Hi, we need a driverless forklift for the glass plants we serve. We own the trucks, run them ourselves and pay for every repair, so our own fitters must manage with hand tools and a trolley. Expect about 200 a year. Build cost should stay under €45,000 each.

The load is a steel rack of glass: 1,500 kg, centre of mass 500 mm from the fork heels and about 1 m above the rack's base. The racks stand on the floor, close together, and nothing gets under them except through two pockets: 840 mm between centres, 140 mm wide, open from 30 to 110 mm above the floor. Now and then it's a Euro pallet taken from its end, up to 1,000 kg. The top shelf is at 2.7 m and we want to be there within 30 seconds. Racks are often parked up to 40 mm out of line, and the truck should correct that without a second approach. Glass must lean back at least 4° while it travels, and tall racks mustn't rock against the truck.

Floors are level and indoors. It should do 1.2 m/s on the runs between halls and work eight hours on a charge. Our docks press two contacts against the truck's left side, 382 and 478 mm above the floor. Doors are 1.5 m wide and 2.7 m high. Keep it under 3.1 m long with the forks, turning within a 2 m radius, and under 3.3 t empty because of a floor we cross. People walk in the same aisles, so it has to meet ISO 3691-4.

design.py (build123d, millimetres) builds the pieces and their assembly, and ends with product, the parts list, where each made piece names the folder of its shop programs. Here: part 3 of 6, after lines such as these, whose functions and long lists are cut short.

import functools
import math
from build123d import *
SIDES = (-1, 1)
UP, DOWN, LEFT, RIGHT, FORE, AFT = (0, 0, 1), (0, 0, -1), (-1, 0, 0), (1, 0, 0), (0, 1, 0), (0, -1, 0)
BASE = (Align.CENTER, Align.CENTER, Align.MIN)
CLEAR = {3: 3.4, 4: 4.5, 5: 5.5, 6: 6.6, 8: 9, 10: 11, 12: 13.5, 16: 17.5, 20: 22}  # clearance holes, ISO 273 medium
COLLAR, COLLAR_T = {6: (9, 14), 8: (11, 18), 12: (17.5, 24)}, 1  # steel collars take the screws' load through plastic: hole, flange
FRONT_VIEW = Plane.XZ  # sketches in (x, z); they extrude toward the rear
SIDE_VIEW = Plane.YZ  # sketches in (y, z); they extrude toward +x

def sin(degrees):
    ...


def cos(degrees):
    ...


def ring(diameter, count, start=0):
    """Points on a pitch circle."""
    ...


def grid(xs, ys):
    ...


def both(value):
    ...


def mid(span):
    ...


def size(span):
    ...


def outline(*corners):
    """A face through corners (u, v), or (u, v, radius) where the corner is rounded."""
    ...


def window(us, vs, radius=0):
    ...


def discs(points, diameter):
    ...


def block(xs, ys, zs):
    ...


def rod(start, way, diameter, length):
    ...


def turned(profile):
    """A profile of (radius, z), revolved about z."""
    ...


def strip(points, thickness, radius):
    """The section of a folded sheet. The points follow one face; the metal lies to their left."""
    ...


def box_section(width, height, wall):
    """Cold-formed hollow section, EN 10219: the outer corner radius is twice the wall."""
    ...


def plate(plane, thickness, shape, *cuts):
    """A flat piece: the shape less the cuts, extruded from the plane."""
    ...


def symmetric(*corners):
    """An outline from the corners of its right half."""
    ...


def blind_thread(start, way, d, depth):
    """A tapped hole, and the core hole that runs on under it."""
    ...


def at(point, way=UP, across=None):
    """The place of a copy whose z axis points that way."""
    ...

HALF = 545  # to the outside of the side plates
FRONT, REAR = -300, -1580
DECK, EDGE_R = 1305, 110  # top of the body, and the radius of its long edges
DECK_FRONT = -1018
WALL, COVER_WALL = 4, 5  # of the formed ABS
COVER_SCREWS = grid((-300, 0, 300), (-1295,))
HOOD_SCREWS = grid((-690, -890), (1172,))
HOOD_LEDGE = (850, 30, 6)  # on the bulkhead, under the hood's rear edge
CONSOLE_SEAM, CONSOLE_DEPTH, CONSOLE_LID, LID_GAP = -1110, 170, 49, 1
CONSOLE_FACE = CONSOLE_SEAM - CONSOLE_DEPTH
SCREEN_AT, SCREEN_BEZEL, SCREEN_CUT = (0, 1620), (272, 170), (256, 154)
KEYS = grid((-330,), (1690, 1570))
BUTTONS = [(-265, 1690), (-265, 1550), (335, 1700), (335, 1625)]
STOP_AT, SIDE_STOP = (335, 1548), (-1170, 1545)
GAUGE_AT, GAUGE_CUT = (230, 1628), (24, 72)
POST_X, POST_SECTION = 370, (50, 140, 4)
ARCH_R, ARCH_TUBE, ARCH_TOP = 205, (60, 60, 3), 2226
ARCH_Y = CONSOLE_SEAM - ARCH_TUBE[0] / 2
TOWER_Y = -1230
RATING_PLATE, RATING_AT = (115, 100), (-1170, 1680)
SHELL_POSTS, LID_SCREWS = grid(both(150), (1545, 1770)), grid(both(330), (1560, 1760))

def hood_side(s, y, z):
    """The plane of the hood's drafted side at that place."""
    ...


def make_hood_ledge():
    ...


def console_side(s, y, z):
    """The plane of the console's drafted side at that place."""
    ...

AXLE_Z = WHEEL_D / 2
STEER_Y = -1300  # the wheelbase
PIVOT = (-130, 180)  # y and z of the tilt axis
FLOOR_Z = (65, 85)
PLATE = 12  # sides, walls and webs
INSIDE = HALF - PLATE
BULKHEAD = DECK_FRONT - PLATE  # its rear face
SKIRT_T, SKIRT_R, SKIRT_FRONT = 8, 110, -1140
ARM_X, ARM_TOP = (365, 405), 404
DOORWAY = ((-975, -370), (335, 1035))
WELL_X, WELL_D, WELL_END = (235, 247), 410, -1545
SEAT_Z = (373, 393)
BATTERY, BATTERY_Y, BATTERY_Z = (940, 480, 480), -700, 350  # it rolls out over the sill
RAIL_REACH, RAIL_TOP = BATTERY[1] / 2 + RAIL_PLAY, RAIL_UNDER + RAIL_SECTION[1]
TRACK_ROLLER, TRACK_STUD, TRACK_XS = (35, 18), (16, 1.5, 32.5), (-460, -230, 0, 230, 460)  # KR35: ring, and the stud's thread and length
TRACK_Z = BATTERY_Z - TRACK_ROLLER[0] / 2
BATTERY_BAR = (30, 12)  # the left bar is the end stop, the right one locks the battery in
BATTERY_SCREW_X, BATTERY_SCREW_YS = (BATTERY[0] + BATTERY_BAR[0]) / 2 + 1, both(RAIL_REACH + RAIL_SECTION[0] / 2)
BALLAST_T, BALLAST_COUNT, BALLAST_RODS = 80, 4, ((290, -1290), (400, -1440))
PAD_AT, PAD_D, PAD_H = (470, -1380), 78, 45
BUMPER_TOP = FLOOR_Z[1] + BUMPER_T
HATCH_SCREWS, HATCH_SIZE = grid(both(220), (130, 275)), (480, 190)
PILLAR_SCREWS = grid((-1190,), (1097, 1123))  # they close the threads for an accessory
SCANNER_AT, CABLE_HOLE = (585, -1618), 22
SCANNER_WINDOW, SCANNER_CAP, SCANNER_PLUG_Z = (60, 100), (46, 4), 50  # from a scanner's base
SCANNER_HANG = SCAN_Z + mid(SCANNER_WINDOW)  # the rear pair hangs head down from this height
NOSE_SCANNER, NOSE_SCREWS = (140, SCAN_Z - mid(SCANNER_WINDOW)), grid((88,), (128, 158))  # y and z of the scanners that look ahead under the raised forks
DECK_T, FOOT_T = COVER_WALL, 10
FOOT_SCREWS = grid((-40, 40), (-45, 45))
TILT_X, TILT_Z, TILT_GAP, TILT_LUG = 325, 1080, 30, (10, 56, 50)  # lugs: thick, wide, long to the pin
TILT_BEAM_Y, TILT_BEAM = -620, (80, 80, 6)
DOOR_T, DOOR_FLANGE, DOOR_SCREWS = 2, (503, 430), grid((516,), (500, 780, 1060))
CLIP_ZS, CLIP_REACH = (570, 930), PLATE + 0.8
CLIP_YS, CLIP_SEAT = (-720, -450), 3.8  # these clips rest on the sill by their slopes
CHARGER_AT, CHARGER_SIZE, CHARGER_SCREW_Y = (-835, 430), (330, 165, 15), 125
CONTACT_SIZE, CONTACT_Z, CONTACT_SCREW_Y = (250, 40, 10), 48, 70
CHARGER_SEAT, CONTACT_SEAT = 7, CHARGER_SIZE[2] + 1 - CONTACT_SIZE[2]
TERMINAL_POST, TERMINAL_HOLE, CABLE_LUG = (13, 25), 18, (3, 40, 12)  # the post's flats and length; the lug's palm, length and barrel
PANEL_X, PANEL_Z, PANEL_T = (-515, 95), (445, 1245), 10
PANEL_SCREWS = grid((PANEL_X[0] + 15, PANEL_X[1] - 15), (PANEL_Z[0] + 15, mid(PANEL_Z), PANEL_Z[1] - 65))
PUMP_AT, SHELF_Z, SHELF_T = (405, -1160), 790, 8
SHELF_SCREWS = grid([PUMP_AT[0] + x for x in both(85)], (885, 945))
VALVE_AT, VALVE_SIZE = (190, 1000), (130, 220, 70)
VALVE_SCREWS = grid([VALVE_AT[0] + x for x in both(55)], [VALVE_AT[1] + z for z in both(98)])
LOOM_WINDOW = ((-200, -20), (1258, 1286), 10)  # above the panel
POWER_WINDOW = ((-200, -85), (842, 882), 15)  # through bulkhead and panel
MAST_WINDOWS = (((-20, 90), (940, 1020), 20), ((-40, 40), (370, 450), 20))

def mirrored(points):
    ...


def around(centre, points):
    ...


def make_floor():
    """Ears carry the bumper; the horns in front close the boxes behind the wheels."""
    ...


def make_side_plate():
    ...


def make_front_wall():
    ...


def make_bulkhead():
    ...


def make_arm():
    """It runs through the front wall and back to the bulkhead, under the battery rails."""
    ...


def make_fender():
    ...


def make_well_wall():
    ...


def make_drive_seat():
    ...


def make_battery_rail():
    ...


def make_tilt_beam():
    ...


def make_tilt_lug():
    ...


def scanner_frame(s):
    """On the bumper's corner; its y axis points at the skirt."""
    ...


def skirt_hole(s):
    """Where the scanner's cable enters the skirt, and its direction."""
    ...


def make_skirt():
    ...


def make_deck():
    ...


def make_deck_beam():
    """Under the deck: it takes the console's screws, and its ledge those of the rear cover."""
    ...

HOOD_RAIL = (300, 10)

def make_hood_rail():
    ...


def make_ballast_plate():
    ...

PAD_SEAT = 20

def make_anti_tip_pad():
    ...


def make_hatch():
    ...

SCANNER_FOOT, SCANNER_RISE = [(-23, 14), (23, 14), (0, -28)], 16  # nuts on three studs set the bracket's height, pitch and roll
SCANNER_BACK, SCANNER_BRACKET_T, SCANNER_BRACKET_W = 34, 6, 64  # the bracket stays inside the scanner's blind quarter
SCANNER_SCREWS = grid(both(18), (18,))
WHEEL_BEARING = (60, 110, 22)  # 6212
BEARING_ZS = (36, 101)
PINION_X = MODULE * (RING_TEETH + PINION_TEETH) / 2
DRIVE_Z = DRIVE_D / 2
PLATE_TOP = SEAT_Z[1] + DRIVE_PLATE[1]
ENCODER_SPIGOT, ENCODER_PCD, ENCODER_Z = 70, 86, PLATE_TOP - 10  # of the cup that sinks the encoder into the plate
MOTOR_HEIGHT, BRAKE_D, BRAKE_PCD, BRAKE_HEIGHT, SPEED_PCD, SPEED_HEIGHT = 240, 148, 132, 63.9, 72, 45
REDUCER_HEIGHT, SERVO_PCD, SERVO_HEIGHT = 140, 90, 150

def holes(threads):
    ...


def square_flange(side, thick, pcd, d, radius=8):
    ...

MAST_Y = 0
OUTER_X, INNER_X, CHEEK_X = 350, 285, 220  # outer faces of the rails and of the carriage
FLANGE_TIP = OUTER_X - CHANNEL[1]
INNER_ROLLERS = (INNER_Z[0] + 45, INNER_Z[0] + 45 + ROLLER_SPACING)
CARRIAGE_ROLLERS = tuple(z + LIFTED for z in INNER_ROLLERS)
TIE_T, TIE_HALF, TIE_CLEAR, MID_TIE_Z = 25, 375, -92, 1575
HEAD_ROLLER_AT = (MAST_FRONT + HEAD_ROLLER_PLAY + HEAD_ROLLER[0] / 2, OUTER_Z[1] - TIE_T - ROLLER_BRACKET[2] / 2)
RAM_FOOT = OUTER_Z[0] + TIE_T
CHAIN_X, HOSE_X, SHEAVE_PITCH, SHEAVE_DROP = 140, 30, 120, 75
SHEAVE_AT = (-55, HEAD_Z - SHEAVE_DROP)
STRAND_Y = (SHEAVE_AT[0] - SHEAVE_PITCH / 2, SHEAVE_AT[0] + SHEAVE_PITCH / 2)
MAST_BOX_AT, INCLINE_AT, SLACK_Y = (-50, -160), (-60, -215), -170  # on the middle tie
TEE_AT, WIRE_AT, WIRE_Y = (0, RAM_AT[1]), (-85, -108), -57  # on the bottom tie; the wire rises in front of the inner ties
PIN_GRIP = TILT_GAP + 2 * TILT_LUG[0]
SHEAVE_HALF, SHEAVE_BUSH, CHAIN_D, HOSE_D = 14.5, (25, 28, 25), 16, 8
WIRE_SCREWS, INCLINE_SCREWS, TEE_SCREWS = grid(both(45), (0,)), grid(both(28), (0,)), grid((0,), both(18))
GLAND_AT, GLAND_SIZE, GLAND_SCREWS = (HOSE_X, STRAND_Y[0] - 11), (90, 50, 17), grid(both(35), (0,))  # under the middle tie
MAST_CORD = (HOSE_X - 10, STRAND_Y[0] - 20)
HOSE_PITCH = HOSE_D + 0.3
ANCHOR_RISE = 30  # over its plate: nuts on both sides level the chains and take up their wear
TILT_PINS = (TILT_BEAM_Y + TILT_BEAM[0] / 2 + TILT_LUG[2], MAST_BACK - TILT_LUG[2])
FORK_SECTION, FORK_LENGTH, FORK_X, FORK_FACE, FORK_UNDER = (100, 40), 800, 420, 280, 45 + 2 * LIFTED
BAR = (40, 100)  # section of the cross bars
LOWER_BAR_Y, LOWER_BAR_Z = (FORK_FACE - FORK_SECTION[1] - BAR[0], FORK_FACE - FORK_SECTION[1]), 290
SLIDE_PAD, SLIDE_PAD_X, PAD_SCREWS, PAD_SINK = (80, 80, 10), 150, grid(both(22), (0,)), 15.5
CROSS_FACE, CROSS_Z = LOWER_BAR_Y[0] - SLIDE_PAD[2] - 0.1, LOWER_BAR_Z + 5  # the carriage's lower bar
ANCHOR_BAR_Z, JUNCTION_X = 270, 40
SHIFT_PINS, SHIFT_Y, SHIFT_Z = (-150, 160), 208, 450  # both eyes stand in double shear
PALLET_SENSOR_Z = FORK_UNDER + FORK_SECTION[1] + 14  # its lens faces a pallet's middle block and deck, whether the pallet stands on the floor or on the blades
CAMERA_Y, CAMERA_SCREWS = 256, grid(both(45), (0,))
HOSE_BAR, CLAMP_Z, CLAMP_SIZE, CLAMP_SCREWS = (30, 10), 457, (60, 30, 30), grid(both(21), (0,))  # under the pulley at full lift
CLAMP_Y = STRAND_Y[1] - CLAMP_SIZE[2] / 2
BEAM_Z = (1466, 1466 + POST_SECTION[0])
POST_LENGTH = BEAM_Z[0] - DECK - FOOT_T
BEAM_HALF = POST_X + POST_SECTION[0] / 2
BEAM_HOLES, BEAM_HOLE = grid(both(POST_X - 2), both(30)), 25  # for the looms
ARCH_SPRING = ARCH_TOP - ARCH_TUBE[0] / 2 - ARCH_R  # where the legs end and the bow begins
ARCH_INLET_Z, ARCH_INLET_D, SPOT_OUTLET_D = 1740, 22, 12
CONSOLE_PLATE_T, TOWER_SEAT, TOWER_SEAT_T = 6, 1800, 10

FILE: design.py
LIDAR_PLATE, LIDAR_PLATE_T, LIDAR_Z = 116, 8, 2258
LEVEL_STUDS, LIDAR_SCREWS = [(-42, -46), (42, -46), (0, 46)], grid(both(38), both(24))
SPOT_AT, SPOT_ARM_Z, SPOT_ARM_T = (-1313, 2140), 2203, 8
SPOT_DIP, SPOT_YOKE, SPOT_OUTLET_Z = 28, (44, 30, 3), SPOT_ARM_Z - 17  # the beam meets the floor 4 m ahead; the yoke's half width, depth and wall


def make_post_foot():
    return plate(Plane.XY, FOOT_T, window(both(55), both(POST_SECTION[1] / 2 + 8), 10), window(both(18), both(50), 10), discs(FOOT_SCREWS, CLEAR[10]))


def make_console_post():
    return plate(Plane.XY, POST_LENGTH, box_section(*POST_SECTION))


def make_console_beam():
    height, width, wall = POST_SECTION
    with BuildPart() as beam:
        with BuildSketch(SIDE_VIEW):
            add(box_section(width, height, wall))
        extrude(amount=BEAM_HALF, both=True)
        add([rod((*p, -height / 2), UP, BEAM_HOLE, height) for p in BEAM_HOLES], mode=Mode.SUBTRACT)
    return beam.part


def make_arch():
    side, _, wall = ARCH_TUBE
    with BuildPart() as arch:
        with BuildLine(FRONT_VIEW) as path:
            Line((-ARCH_R, BEAM_Z[1]), (-ARCH_R, ARCH_SPRING))
            ThreePointArc((-ARCH_R, ARCH_SPRING), (0, ARCH_SPRING + ARCH_R), (ARCH_R, ARCH_SPRING))
            Line((ARCH_R, ARCH_SPRING), (ARCH_R, BEAM_Z[1]))
        with BuildSketch(Plane((-ARCH_R, 0, BEAM_Z[1]))):
            add(box_section(*ARCH_TUBE))
        sweep(path=path.line)
        add([rod((s * (ARCH_R + side / 2), 0, ARCH_INLET_Z), (-s, 0, 0), ARCH_INLET_D, 2 * wall) for s in SIDES], mode=Mode.SUBTRACT)  # cables in
        add([rod((0, 0, ARCH_TOP + 1), DOWN, CABLE_HOLE, 3 * wall), rod((0, -side / 2, SPOT_OUTLET_Z), FORE, SPOT_OUTLET_D, 2 * wall)], mode=Mode.SUBTRACT)  # and out, to the lidar and the spot
    return arch.part


def make_console_plate():
    shape = window(both(350), (BEAM_Z[1] + 10, TOWER_SEAT - 12), 10)
    return plate(FRONT_VIEW, CONSOLE_PLATE_T, shape, window(both(115), (1560, 1750), 15), discs(SHELL_POSTS, CLEAR[6]), discs(LID_SCREWS, 6))


def make_tower_bracket():
    back = ARCH_Y - ARCH_TUBE[0] / 2
    return plate(Plane.XY, TOWER_SEAT_T, symmetric((ARCH_R + 20, back), (ARCH_R + 20, back - 25), (30, TOWER_Y - 22, 10)), discs([(0, TOWER_Y)], 20.5))


def make_spot_arm():
    back = ARCH_Y - ARCH_TUBE[0] / 2
    return plate(Plane.XY, SPOT_ARM_T, symmetric((25, back), (25, SPOT_AT[0] - 20, 15)), discs([(0, SPOT_AT[0])], CLEAR[8]))


def make_lidar_base():
    return plate(Plane.XY, LIDAR_PLATE_T, window(both(LIDAR_PLATE / 2), both(LIDAR_PLATE / 2), 10), discs([(0, 0)], CABLE_HOLE), discs(LEVEL_STUDS, CLEAR[6]))


def make_levelling_plate():
    return plate(Plane.XY, LIDAR_PLATE_T, window(both(LIDAR_PLATE / 2), both(LIDAR_PLATE / 2), 10), discs([(0, 0)], CABLE_HOLE), discs(LEVEL_STUDS, 6), discs(LIDAR_SCREWS, CLEAR[5]))


SHELL_POST = (30, CONSOLE_DEPTH - WALL)


def make_shell_post():
    with BuildPart() as post:
        add(rod((0, 0, 0), UP, *SHELL_POST))
        add(blind_thread((0, 0, 0), UP, 6, 16), mode=Mode.SUBTRACT)
    return post.part


def make_rating_plate():
    return plate(Plane.XY, 1, window(both(RATING_PLATE[0] / 2), both(RATING_PLATE[1] / 2), 4))


# ---------------------------------------------------------------- Bought controls, lamps and sensors; a panel's face is z = 0
LIDAR_GAZE = -65  # the way that its head faces
LIDAR_THREADS = [((*p, 0), UP, 5, 10) for p in LIDAR_SCREWS]
SPOT_THREADS, YOKE_THREADS = [((s * SPOT_YOKE[0], 0, 0), (-s, 0, 0), 6, 14) for s in SIDES], [((0, 0, SPOT_ARM_Z - SPOT_AT[1]), DOWN, 8, 8)]
SCANNER_THREADS = [((x, SCANNER_BACK, z), AFT, 6, 10) for x, z in SCANNER_SCREWS]
CAMERA_THREADS = [((*p, 0), DOWN, 6, 12) for p in CAMERA_SCREWS]


def case(width, height, span, radius):
    return plate(Plane.XY.offset(span[0]), size(span), window(both(width / 2), both(height / 2), radius))


def make_lidar_body():
    with BuildPart() as body:
        add(case(106, 106, (0, 70), 14))
        chamfer(body.faces().sort_by(Axis.Z)[-1].edges(), 3)
        add([rod((0, 0, 0), DOWN, 16, 12), rod((0, 0, 20), AFT, 16, 62)])  # M12 plug, and the cap of the service port
        add(holes(LIDAR_THREADS), mode=Mode.SUBTRACT)
    return body.part


def make_lidar_window():
    with BuildPart() as head:
        add(turned([(0, 70), (50, 70), (50, 118), (47, 121), (0, 121)]))
        add(block((42, 50), both(20), (82, 112)).rotate(Axis.Z, LIDAR_GAZE), mode=Mode.SUBTRACT)  # the aperture
    return head.part


def make_lidar_cap():
    return turned([(0, 121), (36, 121), (36, 142, 5), (0, 142)])


def make_spot_lamp():
    """It shines along z and tilts about x."""
    with BuildPart() as lamp:
        add([rod((0, 0, -30), UP, 86, 58), rod((-SPOT_YOKE[0], 0, 0), RIGHT, 18, 2 * SPOT_YOKE[0])])
        add([block((x - 1.5, x + 1.5), both(28), (-42, -30)) for x in range(-24, 25, 12)])  # fins
        add(holes(SPOT_THREADS), mode=Mode.SUBTRACT)
    return lamp.part


def make_spot_yoke():
    """Two screws clamp the lamp between its legs at the angle that is set."""
    half, depth, wall = SPOT_YOKE
    crown = SPOT_ARM_Z - SPOT_AT[1] - wall
    with BuildPart() as part:
        with BuildSketch(FRONT_VIEW):
            add(strip([(-half, -12), (-half, crown), (half, crown), (half, -12)], wall, wall))
        extrude(amount=depth / 2, both=True)
        add(rod((0, 0, crown), DOWN, 16, 5))
        add([rod((-half - wall, 0, 0), RIGHT, CLEAR[6], 2 * (half + wall)), *holes(YOKE_THREADS)], mode=Mode.SUBTRACT)
    return part.part


def make_spot_lens():
    return turned([(0, 0), (38, 0), (38, 4), (26, 12, 30), (0, 14)])


TOWER_D, TOWER_STEM, TOWER_ZS = 64, 17, (15, 75, 130, 292)  # over its seat: base, amber tier, clear tiers


def bayonet(z):
    """The catch by which one tier holds the next."""
    return [(24, z), (24, z + 4), (26, z + 4), (26, z + 7), (0, z + 7)]


def make_tower_base():
    return turned([(0, -TOWER_STEM), (10, -TOWER_STEM), (10, 0), (12, 0), (12, TOWER_ZS[0]), (TOWER_D / 2 + 2, TOWER_ZS[0]), (TOWER_D / 2 + 2, TOWER_ZS[1] - 6), (TOWER_D / 2, TOWER_ZS[1]), *bayonet(TOWER_ZS[1])])


def make_tower_amber_tier():
    return turned([*bayonet(TOWER_ZS[1])[::-1], (TOWER_D / 2, TOWER_ZS[1]), (TOWER_D / 2, TOWER_ZS[2]), *bayonet(TOWER_ZS[2])])


def make_tower_clear_tiers():
    seams = [p for z in (TOWER_ZS[2] + 55, TOWER_ZS[2] + 110) for p in ((TOWER_D / 2, z - 1), (TOWER_D / 2 - 1, z), (TOWER_D / 2, z + 1))]
    return turned([*bayonet(TOWER_ZS[2])[::-1], (TOWER_D / 2, TOWER_ZS[2]), *seams, (TOWER_D / 2, TOWER_ZS[3], 14), (0, TOWER_ZS[3])])


def make_antenna():
    return turned([(0, -14), (6, -14), (6, 0), (40, 0), (38, 20, 10), (0, 20)])


def panel_unit(bezel, cut, depth):
    """A display that clips into a cut-out."""
    with BuildPart() as unit:
        add([case(*bezel, (0, 5), 6), case(cut[0] - 1, cut[1] - 1, (-depth, 0), 4)])
        for s in SIDES:
            with BuildSketch(Plane.XZ):
                add(outline((s * (cut[0] / 2 - 1), -WALL), (s * (cut[0] / 2 + 0.6), -WALL), (s * (cut[0] / 2 - 1), -WALL - 12)))
            extrude(amount=cut[1] / 5, both=True)
    return unit.part


SCREEN_GLASS = (236, 140)


def make_touch_screen():
    with BuildPart() as screen:
        add(panel_unit(SCREEN_BEZEL, SCREEN_CUT, 38))
        add(case(SCREEN_GLASS[0] + 3, SCREEN_GLASS[1] + 3, (3, 5), 3), mode=Mode.SUBTRACT)
    return screen.part


def make_screen_glass():
    return case(*SCREEN_GLASS, (3, 4.5), 2)


def make_charge_gauge():
    return panel_unit((30, 82), GAUGE_CUT, 30)


def switch_body(collar):
    """A 22 mm operator: its collar on the panel, its thread through it. The contacts clip on behind the ring nut."""
    return turned([(0, -14), (11, -14), (11, 0), (collar / 2, 0), (collar / 2, 9), (collar / 2 - 2, 11), (0, 11)])


def make_ring_nut():
    return turned([(11, -WALL - 6), (14.5, -WALL - 6), (14.5, -WALL), (11, -WALL)])


def make_contact_block():
    with BuildPart() as contacts:
        add(case(30, 38, (-47, -11), 2))
        add([rod((0, 0, -14), UP, 22, 3), *[rod((*p, -47), UP, 5.5, 3) for p in grid(both(7), both(13))]], mode=Mode.SUBTRACT)
    return contacts.part


def make_push_button():
    return switch_body(36)


def make_button_cap():
    return turned([(0, 11), (12, 11), (12, 15, 2), (0, 15)])


def make_key_switch():
    with BuildPart() as switch:
        add([switch_body(34), rod((0, 0, 11), UP, 20, 8), block(both(1.2), both(11), (19, 42))])
    return switch.part


def make_stop_body():
    return switch_body(29.5)


def make_stop_head():
    return turned([(0, 11), (10, 11), (10, 20), (20, 24), (20, 39, 8), (0, 39)])


def make_stop_shield():
    """The yellow ground of a stop button: a collar that guards its head."""
    return turned([(14.75, 0), (30, 0), (30, 2), (24, 10), (14.75, 10)])


def scanner_spine():
    """It carries the cap, in the blind quarter."""
    return block(both(12), (18, SCANNER_BACK), (SCANNER_WINDOW[0], SCANNER_WINDOW[1] + SCANNER_CAP[1]))


def make_scanner():
    low, top = SCANNER_WINDOW
    with BuildPart() as scanner:
        add(case(76, 2 * SCANNER_BACK, (0, low), 10))
        add([scanner_spine(), rod((0, 0, top), UP, *SCANNER_CAP), rod((0, SCANNER_BACK, SCANNER_PLUG_Z), FORE, 14, 14)])
        add(holes(SCANNER_THREADS), mode=Mode.SUBTRACT)
    return scanner.part


def make_scanner_window():
    low, top = SCANNER_WINDOW
    with BuildPart() as hood:
        add(turned([(0, low), (SCANNER_BACK - 3, low), (SCANNER_CAP[0] / 2, top), (0, top)]))
        add(scanner_spine(), mode=Mode.SUBTRACT)
    return hood.part


def make_depth_camera():
    with BuildPart() as camera:
        add(case(130, 40, (-38, 0), 8))
        add([*holes(CAMERA_THREADS), *[rod((x, 20, -19), AFT, 18, 2) for x in (-38, 0, 38)]], mode=Mode.SUBTRACT)
    return camera.part


PENDANT_GLAND, MAGNET = (84, 0, 45), (30, 5)


def make_pendant():
    with BuildPart() as pendant:
        Box(140, 76, 68, align=BASE)
        fillet(pendant.edges().filter_by(Axis.Z), 26)
        fillet(pendant.faces().sort_by(Axis.Z)[-1].edges(), 14)
        add([rod((-28, 0, 68), UP, 30, 12), rod((12, 0, 68), UP, 18, 5), rod((38, 0, 68), UP, 18, 5), rod(PENDANT_GLAND, LEFT, 18, 16)])
        add(rod((0, 0, 0), UP, MAGNET[0] + 0.1, MAGNET[1]), mode=Mode.SUBTRACT)
    return pendant.part


def make_magnet():
    return plate(Plane.XY, MAGNET[1], discs([(0, 0)], MAGNET[0]))


def make_pendant_socket():
    return turned([(0, -16), (10, -16), (10, 0), (15, 0), (15, 4), (12, 4), (12, 36), (8, 46), (0, 46)])


def footed(width, depth, height, screws, d):
    """A small housing on a foot 6 thick."""
    with BuildPart() as unit:
        add([case(width + 4 * d + 4, depth, (0, 6), 4), case(width, depth, (6, height), 4)])
        add([rod((*p, 0), UP, CLEAR[d], 6) for p in screws], mode=Mode.SUBTRACT)
    return unit.part


WIRE_OUTLET = (0, WIRE_Y - WIRE_AT[1], 98)


def make_draw_wire_encoder():
    """Its drum overhangs the tie."""
    with BuildPart() as encoder:
        add([footed(76, 32, 20, WIRE_SCREWS, 6), plate(Plane.XY, 86, window(both(38), (-16, WIRE_OUTLET[1] + 6), 4)), rod(WIRE_OUTLET, DOWN, 10, 12)])
    return encoder.part


SLACK_HEIGHT, SLACK_ROLLER = 105, (STRAND_Y[0] - CHAIN_D / 2 - 9 - SLACK_Y, 150)


def make_slack_switch():
    return footed(42, 36, SLACK_HEIGHT, INCLINE_SCREWS, 6)


def make_slack_lever():
    """The taut chain holds it back against its spring, as it is drawn; a slack chain lets it swing out."""
    y, z = SLACK_ROLLER
    with BuildPart() as lever:
        with BuildSketch(SIDE_VIEW):
            add(outline((-12, SLACK_HEIGHT), (12, SLACK_HEIGHT), (12, SLACK_HEIGHT + 14), (y + 4, z - 4), (y - 4, z + 4), (-12, SLACK_HEIGHT + 18)))
        extrude(amount=6, both=True)
        add(rod((-11, y, z), RIGHT, 18, 22))
    return lever.part


def make_junction_box():
    return footed(76, 60, 50, WIRE_SCREWS, 6)


def make_inclinometer():
    return footed(42, 36, 26, INCLINE_SCREWS, 6)


def make_hose_gland():
    """Its split inserts grip the two hoses and the two cords."""
    with BuildPart() as gland:
        add(case(*GLAND_SIZE[:2], (0, GLAND_SIZE[2]), 6))
        with BuildSketch():
            with Locations((0, GLAND_AT[1] - STRAND_Y[0])):
                SlotCenterToCenter(2 * HOSE_PITCH, HOSE_D + 0.1)
            add(discs([(MAST_CORD[0] - HOSE_X, GLAND_AT[1] - MAST_CORD[1])], 6.1) + discs(GLAND_SCREWS, CLEAR[6]))
        extrude(amount=GLAND_SIZE[2], mode=Mode.SUBTRACT)
    return gland.part


def make_hose_clamp():
    """Its two shells are one solid."""
    width, height, depth = CLAMP_SIZE
    with BuildPart() as clamp:
        add(case(width, height, (0, depth), 4))
        with BuildSketch(FRONT_VIEW):
            with Locations((0, depth / 2)):
                SlotCenterToCenter(2 * HOSE_PITCH, HOSE_D + 0.1)
        extrude(amount=height, both=True, mode=Mode.SUBTRACT)
        add([rod((*p, 0), UP, CLEAR[6], depth) for p in CLAMP_SCREWS], mode=Mode.SUBTRACT)
    return clamp.part


def make_hose_tee():
    with BuildPart() as tee:
        add([case(40, 56, (0, 50), 3), rod((-34, 0, 35), RIGHT, 22, 68), rod((0, 0, 50), UP, 22, 16)])
        add([rod((*p, 0), UP, CLEAR[6], 50) for p in TEE_SCREWS], mode=Mode.SUBTRACT)
    return tee.part


# ---------------------------------------------------------------- Battery, hydraulics and the controller panel
BATTERY_PLUGS = {"power": (-140, -170), "charge": (-380, -120)}  # the power plug has the CAN pins too
PLUG_SIZE = (90, 40, 60)
PUMP_SCREWS = grid(both(88), both(88))
PANEL_FACE = BULKHEAD - PANEL_T
DEVICE_FOOT, STUD_HEIGHT, PLUG_HEIGHT = 7, 20, 14
DEVICES = {  # x and z on the panel, width, height, depth
    "traction": (-50, 560, 210, 150, 70), "pump": (-50, 760, 210, 150, 70), "steering": (-270, 540, 160, 110, 50), "converter": (-430, 560, 120, 150, 55),
    "contactor": (-260, 760, 120, 100, 80), "fuse": (-260, 945, 150, 50, 35), "horn": (-430, 760, 120, 40, 40), "computer": (-370, 1130, 230, 150, 60), "safety": (-120, 1130, 150, 110, 85),
    "steering fuse": (-270, 655, 110, 36, 25), "converter fuse": (-430, 945, 110, 36, 25), "precharge": (-430, 860, 110, 70, 25)}
CONTROLLER_STUDS = grid((-64, -32, 0, 32, 64), (-40,))  # B+, B-, U, V, W
STUDS = {"traction": CONTROLLER_STUDS, "pump": CONTROLLER_STUDS, "contactor": grid(both(20), (12,)), "fuse": grid(both(40), (0,)), "steering fuse": grid(both(26), (0,)), "converter fuse": grid(both(26), (0,)),
         "precharge": grid(both(26), (20,))}
PLUGS = {  # x, y and width
    "traction": [(25, 45, 70)], "pump": [(25, 45, 70)], "steering": [(-35, -30, 36), (30, -30, 44), (0, 30, 70)], "converter": [(-20, 50, 30), (20, 50, 36)], "contactor": [(0, -24, 24)],
    "horn": [(0, 0, 14)], "computer": [(x, 50, 38) for x in (-66, -22, 22, 66)], "safety": [(0, 35, 100), (0, -35, 100), (0, 0, 100)], "precharge": [(0, -18, 24)]}
BOARD_AT, BOARD_SIZE, BOARD_T, BOARD_RISE = (-20, 960), (160, 100), 1.6, 10
BOARD_SCREWS = grid(both(BOARD_SIZE[0] / 2 - 5), both(BOARD_SIZE[1] / 2 - 5))
COIL_TERMINALS, SUPPLY_TERMINAL, BUS_TERMINAL = grid((74,), [12.7 * (k - 2.5) for k in range(6)]), (-74, 26), (-74, -26)
VALVE_COILS, COIL_HEIGHT = grid(both(24), (-62, 0, 62)), 55
PORT_PITCH = 44  # room for a spanner between the hoses' swivel nuts
VALVE_PORTS = [(0, -2 * PORT_PITCH), *grid(both(PORT_PITCH / 2), (0, -PORT_PITCH)), *grid(both(PORT_PITCH / 2), (62,))]  # lift, tilt, side shift
GAUGE_PORT = ((0, VALVE_SIZE[1] / 2, 40), AFT, 14, 12, 1.5)  # ISO 6149, drilled to the lift line
BOARD_COVER, BOARD_COVER_SCREWS = (124, 112, 34, 1.5), grid((0,), both(66))  # width, height, depth, wall
VALVE_FEEDS = grid(both(20), (-VALVE_SIZE[1] / 2 - 15,))  # P and T, underneath


def device_screws(name):
    _, _, width, height, _ = DEVICES[name]
    return grid(both(width / 2 - 8), both(height / 2 - 10) if height > 100 else (0,))


def device(name, fins=0):
    """A housing on its foot, with power studs and signal plugs on its face and fins along its lower half."""
    _, _, width, height, depth = DEVICES[name]
    with BuildPart() as unit:
        add([case(width, height, (0, DEVICE_FOOT), 5), case(width - 34, height, (DEVICE_FOOT, depth), 5)])
        add([rod((*p, 0), UP, CLEAR[5], DEVICE_FOOT) for p in device_screws(name)], mode=Mode.SUBTRACT)
        for k in range(fins):
            x = (k - (fins - 1) / 2) * 10
            add(block((x - 3, x + 3), (-height / 2, 10), (depth - 12, depth)), mode=Mode.SUBTRACT)
        for p in STUDS.get(name, ()):
            add([rod((*p, depth), UP, 18, 6), rod((*p, depth), UP, 8, STUD_HEIGHT)])
        for x, y, wide in PLUGS.get(name, ()):
            add(block((x - wide / 2, x + wide / 2), (y - 10, y + 10), (depth, depth + PLUG_HEIGHT)))
    return unit.part


def make_motor_controller():
    return device("traction")


def make_steering_drive():
    return device("steering")


def make_converter():
    return device("converter", fins=7)


def make_contactor():
    return device("contactor")


def make_fuse_holder(name):
    with BuildPart() as holder:
        add([device(name), block(both(STUDS[name][1][0] - 16), both(11), (DEVICES[name][4], DEVICES[name][4] + 12))])
    return holder.part


def make_precharge_unit():
    return device("precharge")


def make_horn():
    with BuildPart() as horn:
        add([device("horn"), turned([(0, 22), (42, 22), (42, 36), (20, 42), (0, 42)])])
    return horn.part


def make_computer():
    return device("computer", fins=17)


def make_safety_controller():
    return device("safety")


def make_controller_panel():
    screws = [p for name, (x, z, *_) in DEVICES.items() for p in around((x, z), device_screws(name))]
    return plate(FRONT_VIEW, PANEL_T, window(PANEL_X, PANEL_Z, 10), window(*POWER_WINDOW), discs(PANEL_SCREWS, CLEAR[8]), discs(screws + around(BOARD_AT, BOARD_COVER_SCREWS), 5), discs(around(BOARD_AT, BOARD_SCREWS), 3))


def make_valve_board():
    return plate(Plane.XY, BOARD_T, window(both(BOARD_SIZE[0] / 2), both(BOARD_SIZE[1] / 2)), discs(BOARD_SCREWS, 3.2))


def make_board_cover():
    """It keeps drips and tools off the board, and leaves the terminals at its ends free."""
    width, height, depth, wall = BOARD_COVER
    half, foot = height / 2, BOARD_COVER_SCREWS[1][1] + 8
    with BuildPart() as cover:
        with BuildSketch(SIDE_VIEW):
            add(strip([(-foot, 0), (-half, 0), (-half, depth), (half, depth), (half, 0), (foot, 0)], wall, wall))
        extrude(amount=width / 2, both=True)
        add([rod((*p, 0), UP, CLEAR[5], wall) for p in BOARD_COVER_SCREWS], mode=Mode.SUBTRACT)
    return cover.part


LEDGE_GAP = 2  # under the bars


def make_battery():
    length, width, height = BATTERY
    with BuildPart() as battery:
        add([case(length, width, (0, height - 25), 8), case(length + 6, width + 6, (height - 25, height), 10)])
        add(case(length + 2 * BATTERY_BAR[0], 100, (0, RAIL_TOP - LEDGE_GAP - BATTERY_Z), 8))  # a ledge at each end
        add([block((x - 3, x + 3), both(30), (height, height + 50)) for x in both(440)])  # lifting eyes
        add([case(*PLUG_SIZE[:2], (height, height + PLUG_SIZE[2]), 4).translate((*p, 0)) for p in BATTERY_PLUGS.values()])
        add([rod((x - 3, 0, height + 28), RIGHT, 26, 6) for x in both(440)], mode=Mode.SUBTRACT)
    return battery.part


def make_track_roller_stud():
    d, _, length = TRACK_STUD
    end = TRACK_ROLLER[1] + 1.6
    with BuildPart() as stud:
        add(turned([(0, -length), (d / 2 - 0.6, -length), (d / 2, 0.6 - length), (d / 2, 0), (13, 0), (13, 4), (10, 4), (10, end - 4), (13, end - 4), (13, end), (0, end)]))
        add(hexagon(8, (end - 6, end)), mode=Mode.SUBTRACT)
    return stud.part


def make_track_roller():
    r, end = TRACK_ROLLER[0] / 2, TRACK_ROLLER[1] + 0.8
    return turned([(13.1, 0.8), (r, 0.8, 0.6), (r, end, 0.6), (13.1, end), (13.1, end - 3.3), (10.05, end - 3.3), (10.05, 4.1), (13.1, 4.1)])


def make_pump_shelf():
    with BuildPart() as shelf:
        with BuildSketch(SIDE_VIEW.offset(PUMP_AT[0])):
            add(strip([(PUMP_AT[1] - 115, SHELF_Z - SHELF_T), (BULKHEAD, SHELF_Z - SHELF_T), (BULKHEAD, SHELF_SCREWS[-1][1] + 25)], SHELF_T, 12))
        extrude(amount=115, both=True)
        add([rod((*PUMP_AT, SHELF_Z), DOWN, 184, SHELF_T), *[rod((*p, SHELF_Z), DOWN, 8, SHELF_T) for p in around(PUMP_AT, PUMP_SCREWS)]], mode=Mode.SUBTRACT)
        add([rod((x, BULKHEAD, z), AFT, CLEAR[10], SHELF_T) for x, z in SHELF_SCREWS], mode=Mode.SUBTRACT)
    return shelf.part


PUMP_STUDS, PUMP_PORTS = [(-82, y, 300) for y in (30, 0, -30)], [(-90, y, 28) for y in (-45, -15)]
PUMP_MOTOR_PCD, TANK_NECK, TANK_DEPTH = 165, 120, 350
FILLER_AT, FILLER_TOP = (-60, -145), -15  # behind the shelf, open from above
FILLER_NECK_Z = -52  # it opens over the oil at its highest, so that the tank breathes through the cap
TANK_BEAD = [(TANK_NECK / 2, -24), (TANK_NECK / 2 + 0.6, -24), (TANK_NECK / 2, -30)]
MANIFOLD_THREADS = [((*p, 70), DOWN, 8, 18) for p in ring(PUMP_MOTOR_PCD, 4, 45)]

def make_pump_manifold():
    """The gear pump's block, with its check valve. The lift's 5.9 L lower the oil from 60 to 230 under the flange."""
    with BuildPart() as manifold:
        add([case(200, 200, (0, 10), 10), case(140, 140, (10, 70), 6), *[rod(p, RIGHT, 22, 20) for p in PUMP_PORTS]])
        add([rod((-38, -70, 42), AFT, 28, 34), rod((36, -70, 42), AFT, 54, 80)])  # relief valve, return filter
        add(turned([(0, 0), (TANK_NECK / 2, 0), *TANK_BEAD, (35, -30), (35, -110), (11, -110), (11, 50 - TANK_DEPTH), (30, 50 - TANK_DEPTH), (30, 15 - TANK_DEPTH), (0, 15 - TANK_DEPTH)]))  # spigot, pump, suction pipe, strainer
        add(rod((48, 0, -30), DOWN, 14, TANK_DEPTH - 100))  # the return pipe ends under the oil too
        add([rod((*p, 0), UP, CLEAR[8], 10) for p in PUMP_SCREWS] + holes(MANIFOLD_THREADS), mode=Mode.SUBTRACT)
    return manifold.part


def make_pump_motor():
    with BuildPart() as motor:
        add(square_flange(140, 12, PUMP_MOTOR_PCD, 8).translate((0, 0, 70)))
        add(turned([(0, 70), (68, 70), (68, 95), (66, 95), (66, 275), (70, 275), (70, 322), (62, 330), (0, 330)]))
        with Locations((0, 0, 285)), PolarLocations(70, 20):
            Box(8, 7, 45, align=BASE, mode=Mode.SUBTRACT)
        add([block((-95, -55), both(45), (255, 285)), *[rod(p, DOWN, 10, 16) for p in PUMP_STUDS]])
    return motor.part


def make_oil_tank():
    neck, outlet = TANK_NECK / 2, Vector(*FILLER_AT)
    with BuildPart() as tank:  # the oil and the thin wall round it are one solid
        add(turned([(0, -TANK_DEPTH), (105, -TANK_DEPTH, 25), (105, -40, 15), (neck + 4, -30), (neck + 4, 0), (neck, 0), *TANK_BEAD, (neck, 10 - TANK_DEPTH), (0, 10 - TANK_DEPTH)]))
        add([rod((*FILLER_AT, FILLER_NECK_Z), -outlet, 36, outlet.length - 75), rod((*FILLER_AT, FILLER_TOP), DOWN, 40, FILLER_TOP - FILLER_NECK_Z + 25)])  # filler neck
        add(rod((0, -75, 14 - TANK_DEPTH), AFT, 24, 45))  # drain plug
    return tank.part


def make_filler_cap():
    return turned([(0, FILLER_TOP), (20, FILLER_TOP), (20, FILLER_TOP - 10), (25, FILLER_TOP - 10), (25, FILLER_TOP + 20, 5), (0, FILLER_TOP + 20)])


def make_tank_clip():
    with BuildPart() as clip:
        add([rod((0, 0, -22), UP, TANK_NECK + 9.6, 12), block(both(12), (-TANK_NECK / 2 - 14, 0), (-22, -10))])
        add(rod((0, 0, -22), UP, TANK_NECK + 8, 12), mode=Mode.SUBTRACT)
    return clip.part


def make_valve_bank():
    width, height, depth = VALVE_SIZE
    with BuildPart() as bank:
        add([case(width, height, (0, 10), 5), case(width - 36, height, (10, depth), 3)])
        add([rod((*p, depth), UP, 38, COIL_HEIGHT) for p in VALVE_COILS] + [rod((*p, 0), DOWN, 17, 30) for p in VALVE_PORTS] + [rod((*p, 45), FORE, 22, 15) for p in VALVE_FEEDS])
        add([rod((x - VALVE_AT[0], z - VALVE_AT[1], 0), UP, CLEAR[8], 10) for x, z in VALVE_SCREWS] + [rod(*GAUGE_PORT[:3], 15)], mode=Mode.SUBTRACT)
    return bank.part


PRESSURE_HEIGHT = 62


def make_pressure_sensor():
    with BuildPart() as sensor:
        add([rod((0, 0, 0), DOWN, 14, 11), hexagon(22, (0, 10)), rod((0, 0, 10), UP, 21, 38), rod((0, 0, 0), UP, 14, PRESSURE_HEIGHT)])
    return sensor.part


# ---------------------------------------------------------------- Standard parts
HEAD_D = {3: 5.5, 4: 7, 5: 8.5, 6: 10, 8: 13, 10: 16, 12: 18, 16: 24}  # ISO 4762
KEY_AF = {3: 2.5, 4: 3, 5: 4, 6: 5, 8: 6, 10: 8, 12: 10, 16: 14}
NUT = {6: (10, 5.2), 16: (24, 14.8), 20: (30, 18), 30: (46, 25.6)}  # ISO 4032


def hexagon(across_flats, span):
    with BuildPart() as prism:
        with BuildSketch(Plane.XY.offset(span[0])):
            RegularPolygon(across_flats / 2, 6, major_radius=False)
        extrude(amount=size(span))
    return prism.part


def screw(d, length, head, key, socket):
    with BuildPart() as part:
        add(turned([(0, -length), (d / 2 - 0.6, -length), (d / 2, 0.6 - length), *head]))
        add(hexagon(key, socket), mode=Mode.SUBTRACT)
    return part.part


def make_cap_screw(d, length):
    r = HEAD_D[d] / 2
    return screw(d, length, [(d / 2, 0), (r, 0), (r, 0.9 * d), (r - 0.1 * d, d), (0, d)], KEY_AF[d], (0.45 * d, d))


def make_button_screw(d, length):
    r, high = 0.875 * d, 0.55 * d
    return screw(d, length, [(d / 2, 0), (r, 0), (r, 0.08 * d), (0.72 * r, 0.4 * d), (0.45 * r, high), (0, high)], {6: 4, 8: 5, 10: 6}[d], (0.2 * d, high))


def make_countersunk_screw(d, length):
    return screw(d, length, [(d / 2, -0.62 * d), (1.12 * d, 0), (0, 0)], 4, (-0.4 * d, 0))


def make_set_screw(d, length):
    return screw(d, length, [(d / 2, 0), (0, 0)], d / 2, (-0.6 * d, 0))


def make_stud(d, length):
    return plate(Plane.XY, -length, discs([(0, 0)], d))


def make_nut(d, thin=False):
    high = d / 2 if thin else NUT[d][1]
    with BuildPart() as nut:
        add(hexagon(NUT[d][0], (0, high)))
        add(rod((0, 0, 0), UP, d, high), mode=Mode.SUBTRACT)
    return nut.part


def make_sleeve(bore, outside, length):
    """A washer, a bush or a spacer."""
    return plate(Plane.XY, length, discs([(0, 0)], outside), discs([(0, 0)], bore))


def make_collar(d, length):
    hole, flange = COLLAR[d]
    return turned([(d / 2 + 0.2, -length), (hole / 2 - 0.1, -length), (hole / 2 - 0.1, 0), (flange / 2, 0), (flange / 2, COLLAR_T), (d / 2 + 0.2, COLLAR_T)])


def make_grommet(hole, wall, bore):
    r = hole / 2
    return turned([(bore / 2, -wall - 1.5), (r, -wall - 1.5), (r + 0.8, -wall), (r, -wall), (r, 0), (r + 2.5, 0), (r + 2.5, 2, 1.5), (bore / 2, 2)])


def make_edge_trim(us, vs, radius, wall):
    """It lines a window in a wall that faces forward: a flange in front, a bead behind."""
    grown = lambda by: window((us[0] - by, us[1] + by), (vs[0] - by, vs[1] + by), radius + by)
    with BuildPart() as trim:
        for start, length, by, taper in ((-2, 2, 2.5, 0), (0, wall, 0, 0), (wall, 1.5, 0.8, 28)):
            with BuildSketch(FRONT_VIEW.offset(start)):
                add(grown(by))
            extrude(amount=length, taper=taper)
        add(plate(FRONT_VIEW.offset(-2), wall + 3.5, grown(-2)), mode=Mode.SUBTRACT)
    return trim.part


GREASE_NIPPLE_D = 6  # thread, major diameter
GREASE_NIPPLE_DEEP = 5.5  # length of the thread
GREASE_NIPPLE_AF = 9  # hexagon, across flats
GREASE_NIPPLE_BODY = 8  # height of the hexagon
GREASE_NIPPLE_ANGLE = 45  # the head's lean from the thread's axis
GREASE_NIPPLE_Z = 4.5  # height at which the head's axis leaves the thread's
GREASE_NIPPLE_OUT = 5.0  # along the head's axis to its foot
GREASE_NIPPLE_HEAD = 6.5  # diameter of the head's bead, which the coupler grips


def make_grease_nipple_nipple():
    lean = math.radians(GREASE_NIPPLE_ANGLE)
    along = (math.sin(lean), 0, math.cos(lean))
    with BuildPart() as nipple:
        Cylinder(GREASE_NIPPLE_D / 2, GREASE_NIPPLE_DEEP, align=(Align.CENTER, Align.CENTER, Align.MAX))
        chamfer(nipple.edges().group_by(Axis.Z)[0], 0.6)
        with BuildSketch():
            RegularPolygon(GREASE_NIPPLE_AF / 2, 6, major_radius=False, rotation=30)  # a flat faces +x
        extrude(amount=GREASE_NIPPLE_BODY)
        with BuildSketch(Plane(origin=(0, 0, GREASE_NIPPLE_Z), x_dir=(along[2], 0, -along[0]), z_dir=(0, -1, 0))):  # half the head
            f = GREASE_NIPPLE_OUT
            Polygon((0, 0), (3, 0), (3, f), (2.45, f + 1.4), (2.45, f + 2.8), (GREASE_NIPPLE_HEAD / 2, f + 3.8), (GREASE_NIPPLE_HEAD / 2, f + 4.9), (1.6, f + 7.5), (0, f + 7.5), align=None)
        revolve(axis=Axis((0, 0, GREASE_NIPPLE_Z), along))
        with Locations(Plane(origin=(0, 0, GREASE_NIPPLE_Z), x_dir=(along[2], 0, -along[0]), z_dir=along).offset(GREASE_NIPPLE_OUT + 7.5)):
            Cylinder(1, 1, mode=Mode.SUBTRACT)
            with Locations((0, 0, -0.9)):
                Sphere(0.9)  # the ball that closes it
        with Locations((0, 0, -GREASE_NIPPLE_DEEP)):
            Cylinder(1.25, GREASE_NIPPLE_DEEP + GREASE_NIPPLE_Z, align=(Align.CENTER, Align.CENTER, Align.MIN), mode=Mode.SUBTRACT)
    return nipple.part


def make_standoff(d, across_flats, length):
    with BuildPart() as standoff:
        add([hexagon(across_flats, (0, length)), rod((0, 0, 0), DOWN, d, d + 3)])
        add(rod((0, 0, length), DOWN, d, 2 * d + 1), mode=Mode.SUBTRACT)
    return standoff.part


def make_terminal_post():
    with BuildPart() as post:
        add([hexagon(TERMINAL_POST[0], (0, TERMINAL_POST[1])), rod((0, 0, 0), DOWN, 8, 9)])
        add(rod((0, 0, TERMINAL_POST[1]), DOWN, 8, 16), mode=Mode.SUBTRACT)
    return post.part


def make_cable_lug():
    palm, length, barrel = CABLE_LUG
    with BuildPart() as part:
        add(plate(Plane.XY, palm, window((-9, 20), both(8.5), 4), discs([(0, 0)], 8.4)))
        add(rod((length, 0, barrel / 2), LEFT, barrel, length - 14))
    return part.part


def make_bearing_inner_ring():
    bore, _, width = WHEEL_BEARING
    return turned([(bore / 2, 0, 1.5), (38, 0), (38, 6), (43, width / 2), (38, width - 6), (38, width), (bore / 2, width, 1.5)])


def make_bearing_outer_ring():
    _, outside, width = WHEEL_BEARING
    return turned([(38.1, 0.5), (48, 0.5), (48, 0), (outside / 2, 0, 1.5), (outside / 2, width, 1.5), (48, width), (48, width - 0.5), (38.1, width - 0.5), (38.1, width - 6), (43.1, width / 2), (38.1, 6)])


# ---------------------------------------------------------------- Places
PLACES = {}
HOME = Location()
STEER = Pos(0, STEER_Y, 0)
ON_PLATE, ON_REDUCER, ON_ENCODER = Pos(0, STEER_Y, PLATE_TOP), Pos(PINION_X, STEER_Y, PLATE_TOP), Pos(-PINION_X, STEER_Y, ENCODER_Z)
MOTOR = ON_PLATE * Rot(0, 0, 90)
ON_BRAKE = MOTOR * Pos(0, 0, MOTOR_HEIGHT + BRAKE_HEIGHT)
SERVO_PLACE = ON_REDUCER * Pos(0, 0, REDUCER_HEIGHT) * Rot(0, 0, 45)
DRIVE_AXLE = at((0, STEER_Y, DRIVE_Z), RIGHT)
PUMP = Pos(*PUMP_AT, SHELF_Z)
VALVES = at((VALVE_AT[0], BULKHEAD, VALVE_AT[1]), AFT)
PRESSURE = VALVES * at(GAUGE_PORT[0], FORE)
BOARD = at((BOARD_AT[0], PANEL_FACE - BOARD_RISE, BOARD_AT[1]), AFT)
CHARGER = at((-HALF - DOOR_T, *CHARGER_AT), LEFT)
TOWER = Pos(0, TOWER_Y, TOWER_SEAT + TOWER_SEAT_T)
LIDAR = Pos(0, ARCH_Y, LIDAR_Z)
SPOT_LAMP = at((0, *SPOT_AT), (0, -cos(SPOT_DIP), -sin(SPOT_DIP)))
SHIFT_EYES = [(x, SHIFT_Y, SHIFT_Z) for x in SHIFT_PINS]
SHIFTER_RAM = at(SHIFT_EYES[0], RIGHT, DOWN)
JUNCTION = Pos(JUNCTION_X, STRAND_Y[1], ANCHOR_BAR_Z + BAR[0])
PALLET = at((0, LOWER_BAR_Y[1], PALLET_SENSOR_Z), FORE, LEFT)
MIDDLE_TIE = Pos(0, 0, MID_TIE_Z + TIE_T)
MAST_BOX, DRAW_WIRE = MIDDLE_TIE * Pos(*MAST_BOX_AT), Pos(*WIRE_AT, RAM_FOOT)
GLAND, CLAMP = at((*GLAND_AT, MID_TIE_Z), DOWN), at((HOSE_X, CLAMP_Y, CLAMP_Z), FORE)
FLIP = Rot(180, 0, 0)


def put(name, part, *places):
    """The copies of a piece; the left one of a pair is the first."""
    PLACES[name] = [p for place in places for p in (place if isinstance(place, list) else [place])]
    return [place * part for place in PLACES[name]]


def pair(span):
    """For a plate drawn in side view."""
    return [Pos(-span[1], 0, 0), Pos(span[0], 0, 0)]


def outward(x, y, z):
    return [at((s * x, y, z), (s, 0, 0)) for s in SIDES]


def facing(x, y, z):
    """A right-hand piece, and the same turned round on the left."""
    return [Pos(-x, y, z) * Rot(0, 0, 180), Pos(x, y, z)]


def spots(frames, points, z=0):
    return [frame * Pos(*p, z) for frame in (frames if isinstance(frames, list) else [frames]) for p in points]


def lifted(frames, z):
    return spots(frames, [(0, 0)], z)


def upright(y, points, way=AFT):
    """Points (x, z) on an upright face."""
    return [at((x, y, z), way) for x, z in points]


def lugs(pins, toward):
    return [at((x + s * (TILT_GAP + TILT_LUG[0]) / 2, y, z), RIGHT, toward) for x, y, z in pins for s in SIDES]


def on_panel(name):
    return at((DEVICES[name][0], PANEL_FACE, DEVICES[name][1]), AFT)


AXLES, PIVOTS = outward(ARM_X[1], 0, AXLE_Z), outward(ARM_X[1], *PIVOT)
WHEEL_BEARINGS = [axle * Pos(0, 0, z) for axle in AXLES for z in BEARING_ZS]
STUBS = [p for x, zs in ((INNER_X, INNER_ROLLERS), (CHEEK_X, CARRIAGE_ROLLERS)) for z in zs for p in outward(x, MAST_Y, z)]
HEAD_ROLLERS = [at((s * FLANGE_TIP, *HEAD_ROLLER_AT), (-s, 0, 0)) for s in SIDES]
TILT_EYES = [(s * TILT_X, y, TILT_Z) for y in TILT_PINS for s in SIDES]
SHEAVE_EYES = [(x, *SHEAVE_AT) for x in (-CHAIN_X, CHAIN_X, HOSE_X)]
PINS = [at((x + s * PIN_GRIP / 2, y, z), (s, 0, 0), toward) for (x, y, z), s, toward in zip(TILT_EYES + SHEAVE_EYES, (-1, 1, -1, 1, -1, 1, -1), (AFT, AFT, FORE, FORE, UP, UP, UP))]
PINS += [at((x, y, z + PIN_GRIP / 2), UP, toward) for (x, y, z), toward in zip(SHIFT_EYES, (LEFT, RIGHT))]
SHIFT_LEVELS = [SHIFT_Z + z for z in both((TILT_GAP + TILT_LUG[0]) / 2)]
FORKS = [Pos(x, 0, 0) for x in both(FORK_X)]
SLACK_SWITCHES = spots(MIDDLE_TIE, grid(both(CHAIN_X), (SLACK_Y,)))
TILT_RAMS = [at(p, FORE, LEFT) for p in TILT_EYES[:2]]
ANCHOR_SEATS = [Pos(s * CHAIN_X, y, z) for y, z in ((STRAND_Y[0], MID_TIE_Z + TIE_T), (STRAND_Y[1], ANCHOR_BAR_Z + BAR[0])) for s in SIDES]
ANCHORS = lifted(ANCHOR_SEATS, ANCHOR_RISE)
SCANNER_SEATS = [scanner_frame(s).location for s in SIDES]
SCANNER_BRACKETS = lifted(SCANNER_SEATS, SCANNER_RISE)
SCANNERS = [place * Rot(0, 180, 0) for place in lifted(SCANNER_SEATS, SCANNER_HANG - BUMPER_TOP)]
NOSE_SCANNERS = [at((s * (ARM_X[0] - SCANNER_BRACKET_T - SCANNER_BACK), *NOSE_SCANNER), UP, (0, -s, 0)) for s in SIDES]
TRACK = [at((x, BATTERY_Y + s * RAIL_REACH, TRACK_Z), (0, -s, 0)) for s in SIDES for x in TRACK_XS]
BATTERY_BARS = [Pos(x, BATTERY_Y, RAIL_TOP) for x in both(BATTERY_SCREW_X)]
DOOR_CLIPS = [p for s in SIDES for p in (*[Pos(s * HALF, DOORWAY[0][0], z) * Rot(0, 180 * (s < 0), 0) for z in CLIP_ZS], *[at((s * HALF, y, DOORWAY[1][0] - CLIP_SEAT), (0, -s, 0), (s, 0, 0)) for y in CLIP_YS])]
SLIDE_PADS = upright(CROSS_FACE, grid(both(SLIDE_PAD_X), (CROSS_Z + BAR[1] / 2,)), FORE)
KEY_PLACES, BUTTON_PLACES = upright(CONSOLE_FACE, KEYS), upright(CONSOLE_FACE, BUTTONS)
STOPS = [*upright(CONSOLE_FACE, [STOP_AT]), *[console_side(s, *SIDE_STOP).location for s in SIDES]]
COVER_SEATS, HOOD_SEATS = spots(HOME, COVER_SCREWS, DECK), [hood_side(s, *p).location for s in SIDES for p in HOOD_SCREWS]
LID_SEATS, PAD_SEATS = upright(CONSOLE_SEAM + LID_GAP + CONSOLE_LID, LID_SCREWS, FORE), [at((*p, FLOOR_Z[0] - PAD_H + PAD_SEAT), DOWN) for p in mirrored([PAD_AT])]
CONTACT_SEATS, CHARGER_SEATS = [p * FLIP for p in spots(CHARGER, grid(both(CONTACT_SCREW_Y), both(CONTACT_Z)))], spots(CHARGER, grid(both(CHARGER_SCREW_Y), (0,)), CHARGER_SEAT)
TERMINALS = [p * FLIP for p in spots(CHARGER, grid((0,), both(CONTACT_Z)), CONTACT_SEAT)]
LUGS = lifted(TERMINALS, TERMINAL_POST[1])
ROD_TOP = FLOOR_Z[1] + BALLAST_COUNT * BALLAST_T

if __name__ == "__main__":
    assembly = Compound(children=[
        *put("Floor", make_floor(), Pos(0, 0, FLOOR_Z[0])),  # Floor
        *put("Side plate", make_side_plate(), pair((INSIDE, HALF))),  # Side plate
        *put("Pillar screw, thread lock", make_button_screw(6, 12), *[outward(HALF, *p) for p in PILLAR_SCREWS]),  # Pillar screw, thread lock
        *put("Front wall", make_front_wall(), Pos(0, FRONT, 0)),  # Front wall
        *put("Bulkhead", make_bulkhead(), Pos(0, DECK_FRONT, 0)),  # Bulkhead
        *put("Arm", make_arm(), pair(ARM_X)),  # Arm
        *put("Fender", make_fender(), pair((ARM_X[0], HALF))),  # Fender
        *put("Well wall", make_well_wall(), pair(WELL_X)),  # Well wall
        *put("Drive seat", make_drive_seat(), Pos(0, STEER_Y, SEAT_Z[0])),  # Drive seat
        *put("Battery rail", make_battery_rail(), [Pos(0, BATTERY_Y + y, 0) for y in BATTERY_SCREW_YS]),  # Battery rail
        *put("Tilt beam", make_tilt_beam(), Pos(-INSIDE, TILT_BEAM_Y, TILT_Z)),  # Tilt beam
        *put("Tilt lug", make_tilt_lug(), lugs(TILT_EYES[:2], AFT), lugs(TILT_EYES[2:], FORE)),  # Tilt lug
        *put("Skirt", make_skirt(), HOME),  # Skirt
        *put("Deck", make_deck(), HOME),  # Deck
        *put("Deck beam", make_deck_beam(), Pos(0, 0, DECK - DECK_T - PLATE)),  # Deck beam
        *put("Hood rail", make_hood_rail(), [hood_side(s, mid([y for y, _ in HOOD_SCREWS]), HOOD_SCREWS[0][1]).offset(-WALL - HOOD_RAIL[1]).location for s in SIDES]),  # Hood rail
        *put("Hood ledge", make_hood_ledge(), Pos(0, DECK_FRONT, DECK - WALL - HOOD_LEDGE[2])),  # Hood ledge
        *put("Upper window trim", make_edge_trim(*MAST_WINDOWS[0], PLATE), Pos(0, FRONT, 0)),  # Upper window trim
        *put("Lower window trim", make_edge_trim(*MAST_WINDOWS[1], PLATE), Pos(0, FRONT, 0)),  # Lower window trim
        *put("Loom window trim", make_edge_trim(*LOOM_WINDOW, PLATE), Pos(0, DECK_FRONT, 0)),  # Loom window trim
        *put("Power window trim", make_edge_trim(*POWER_WINDOW, PLATE + PANEL_T), Pos(0, DECK_FRONT, 0)),  # Power window trim
        *put("Skirt grommet", make_grommet(CABLE_HOLE, SKIRT_T + 0.7, 18), [at(place, tuple(-way), UP) for place, way in map(skirt_hole, SIDES)]),  # Skirt grommet
        *put("Ballast plate", make_ballast_plate(), [Pos(0, 0, FLOOR_Z[1] + (k + (s < 0)) * BALLAST_T) * Rot(0, 180 * (s < 0), 0) for k in range(BALLAST_COUNT) for s in SIDES]),  # Ballast plate
        *put("Ballast rod", make_stud(20, 370), spots(HOME, mirrored(BALLAST_RODS), FLOOR_Z[0] + 370)),  # Ballast rod
        *put("Ballast washer", make_sleeve(21, 37, 3), spots(HOME, mirrored(BALLAST_RODS), ROD_TOP)),  # Ballast washer
        *put("Ballast nut", make_nut(20), spots(HOME, mirrored(BALLAST_RODS), ROD_TOP + 3)),  # Ballast nut
        *put("Anti-tip pad", make_anti_tip_pad(), spots(HOME, mirrored([PAD_AT]), FLOOR_Z[0] - PAD_H)),  # Anti-tip pad
        *put("Pad collar", make_collar(12, PAD_H - PAD_SEAT), PAD_SEATS),  # Pad collar
        *put("Pad screw", make_cap_screw(12, 40), lifted(PAD_SEATS, COLLAR_T)),  # Pad screw
        *put("Hatch", make_hatch(), Pos(0, REAR, 0)),  # Hatch
        *put("Hatch screw, thread lock", make_button_screw(8, 12), upright(REAR - 3, HATCH_SCREWS)),  # Hatch screw, thread lock
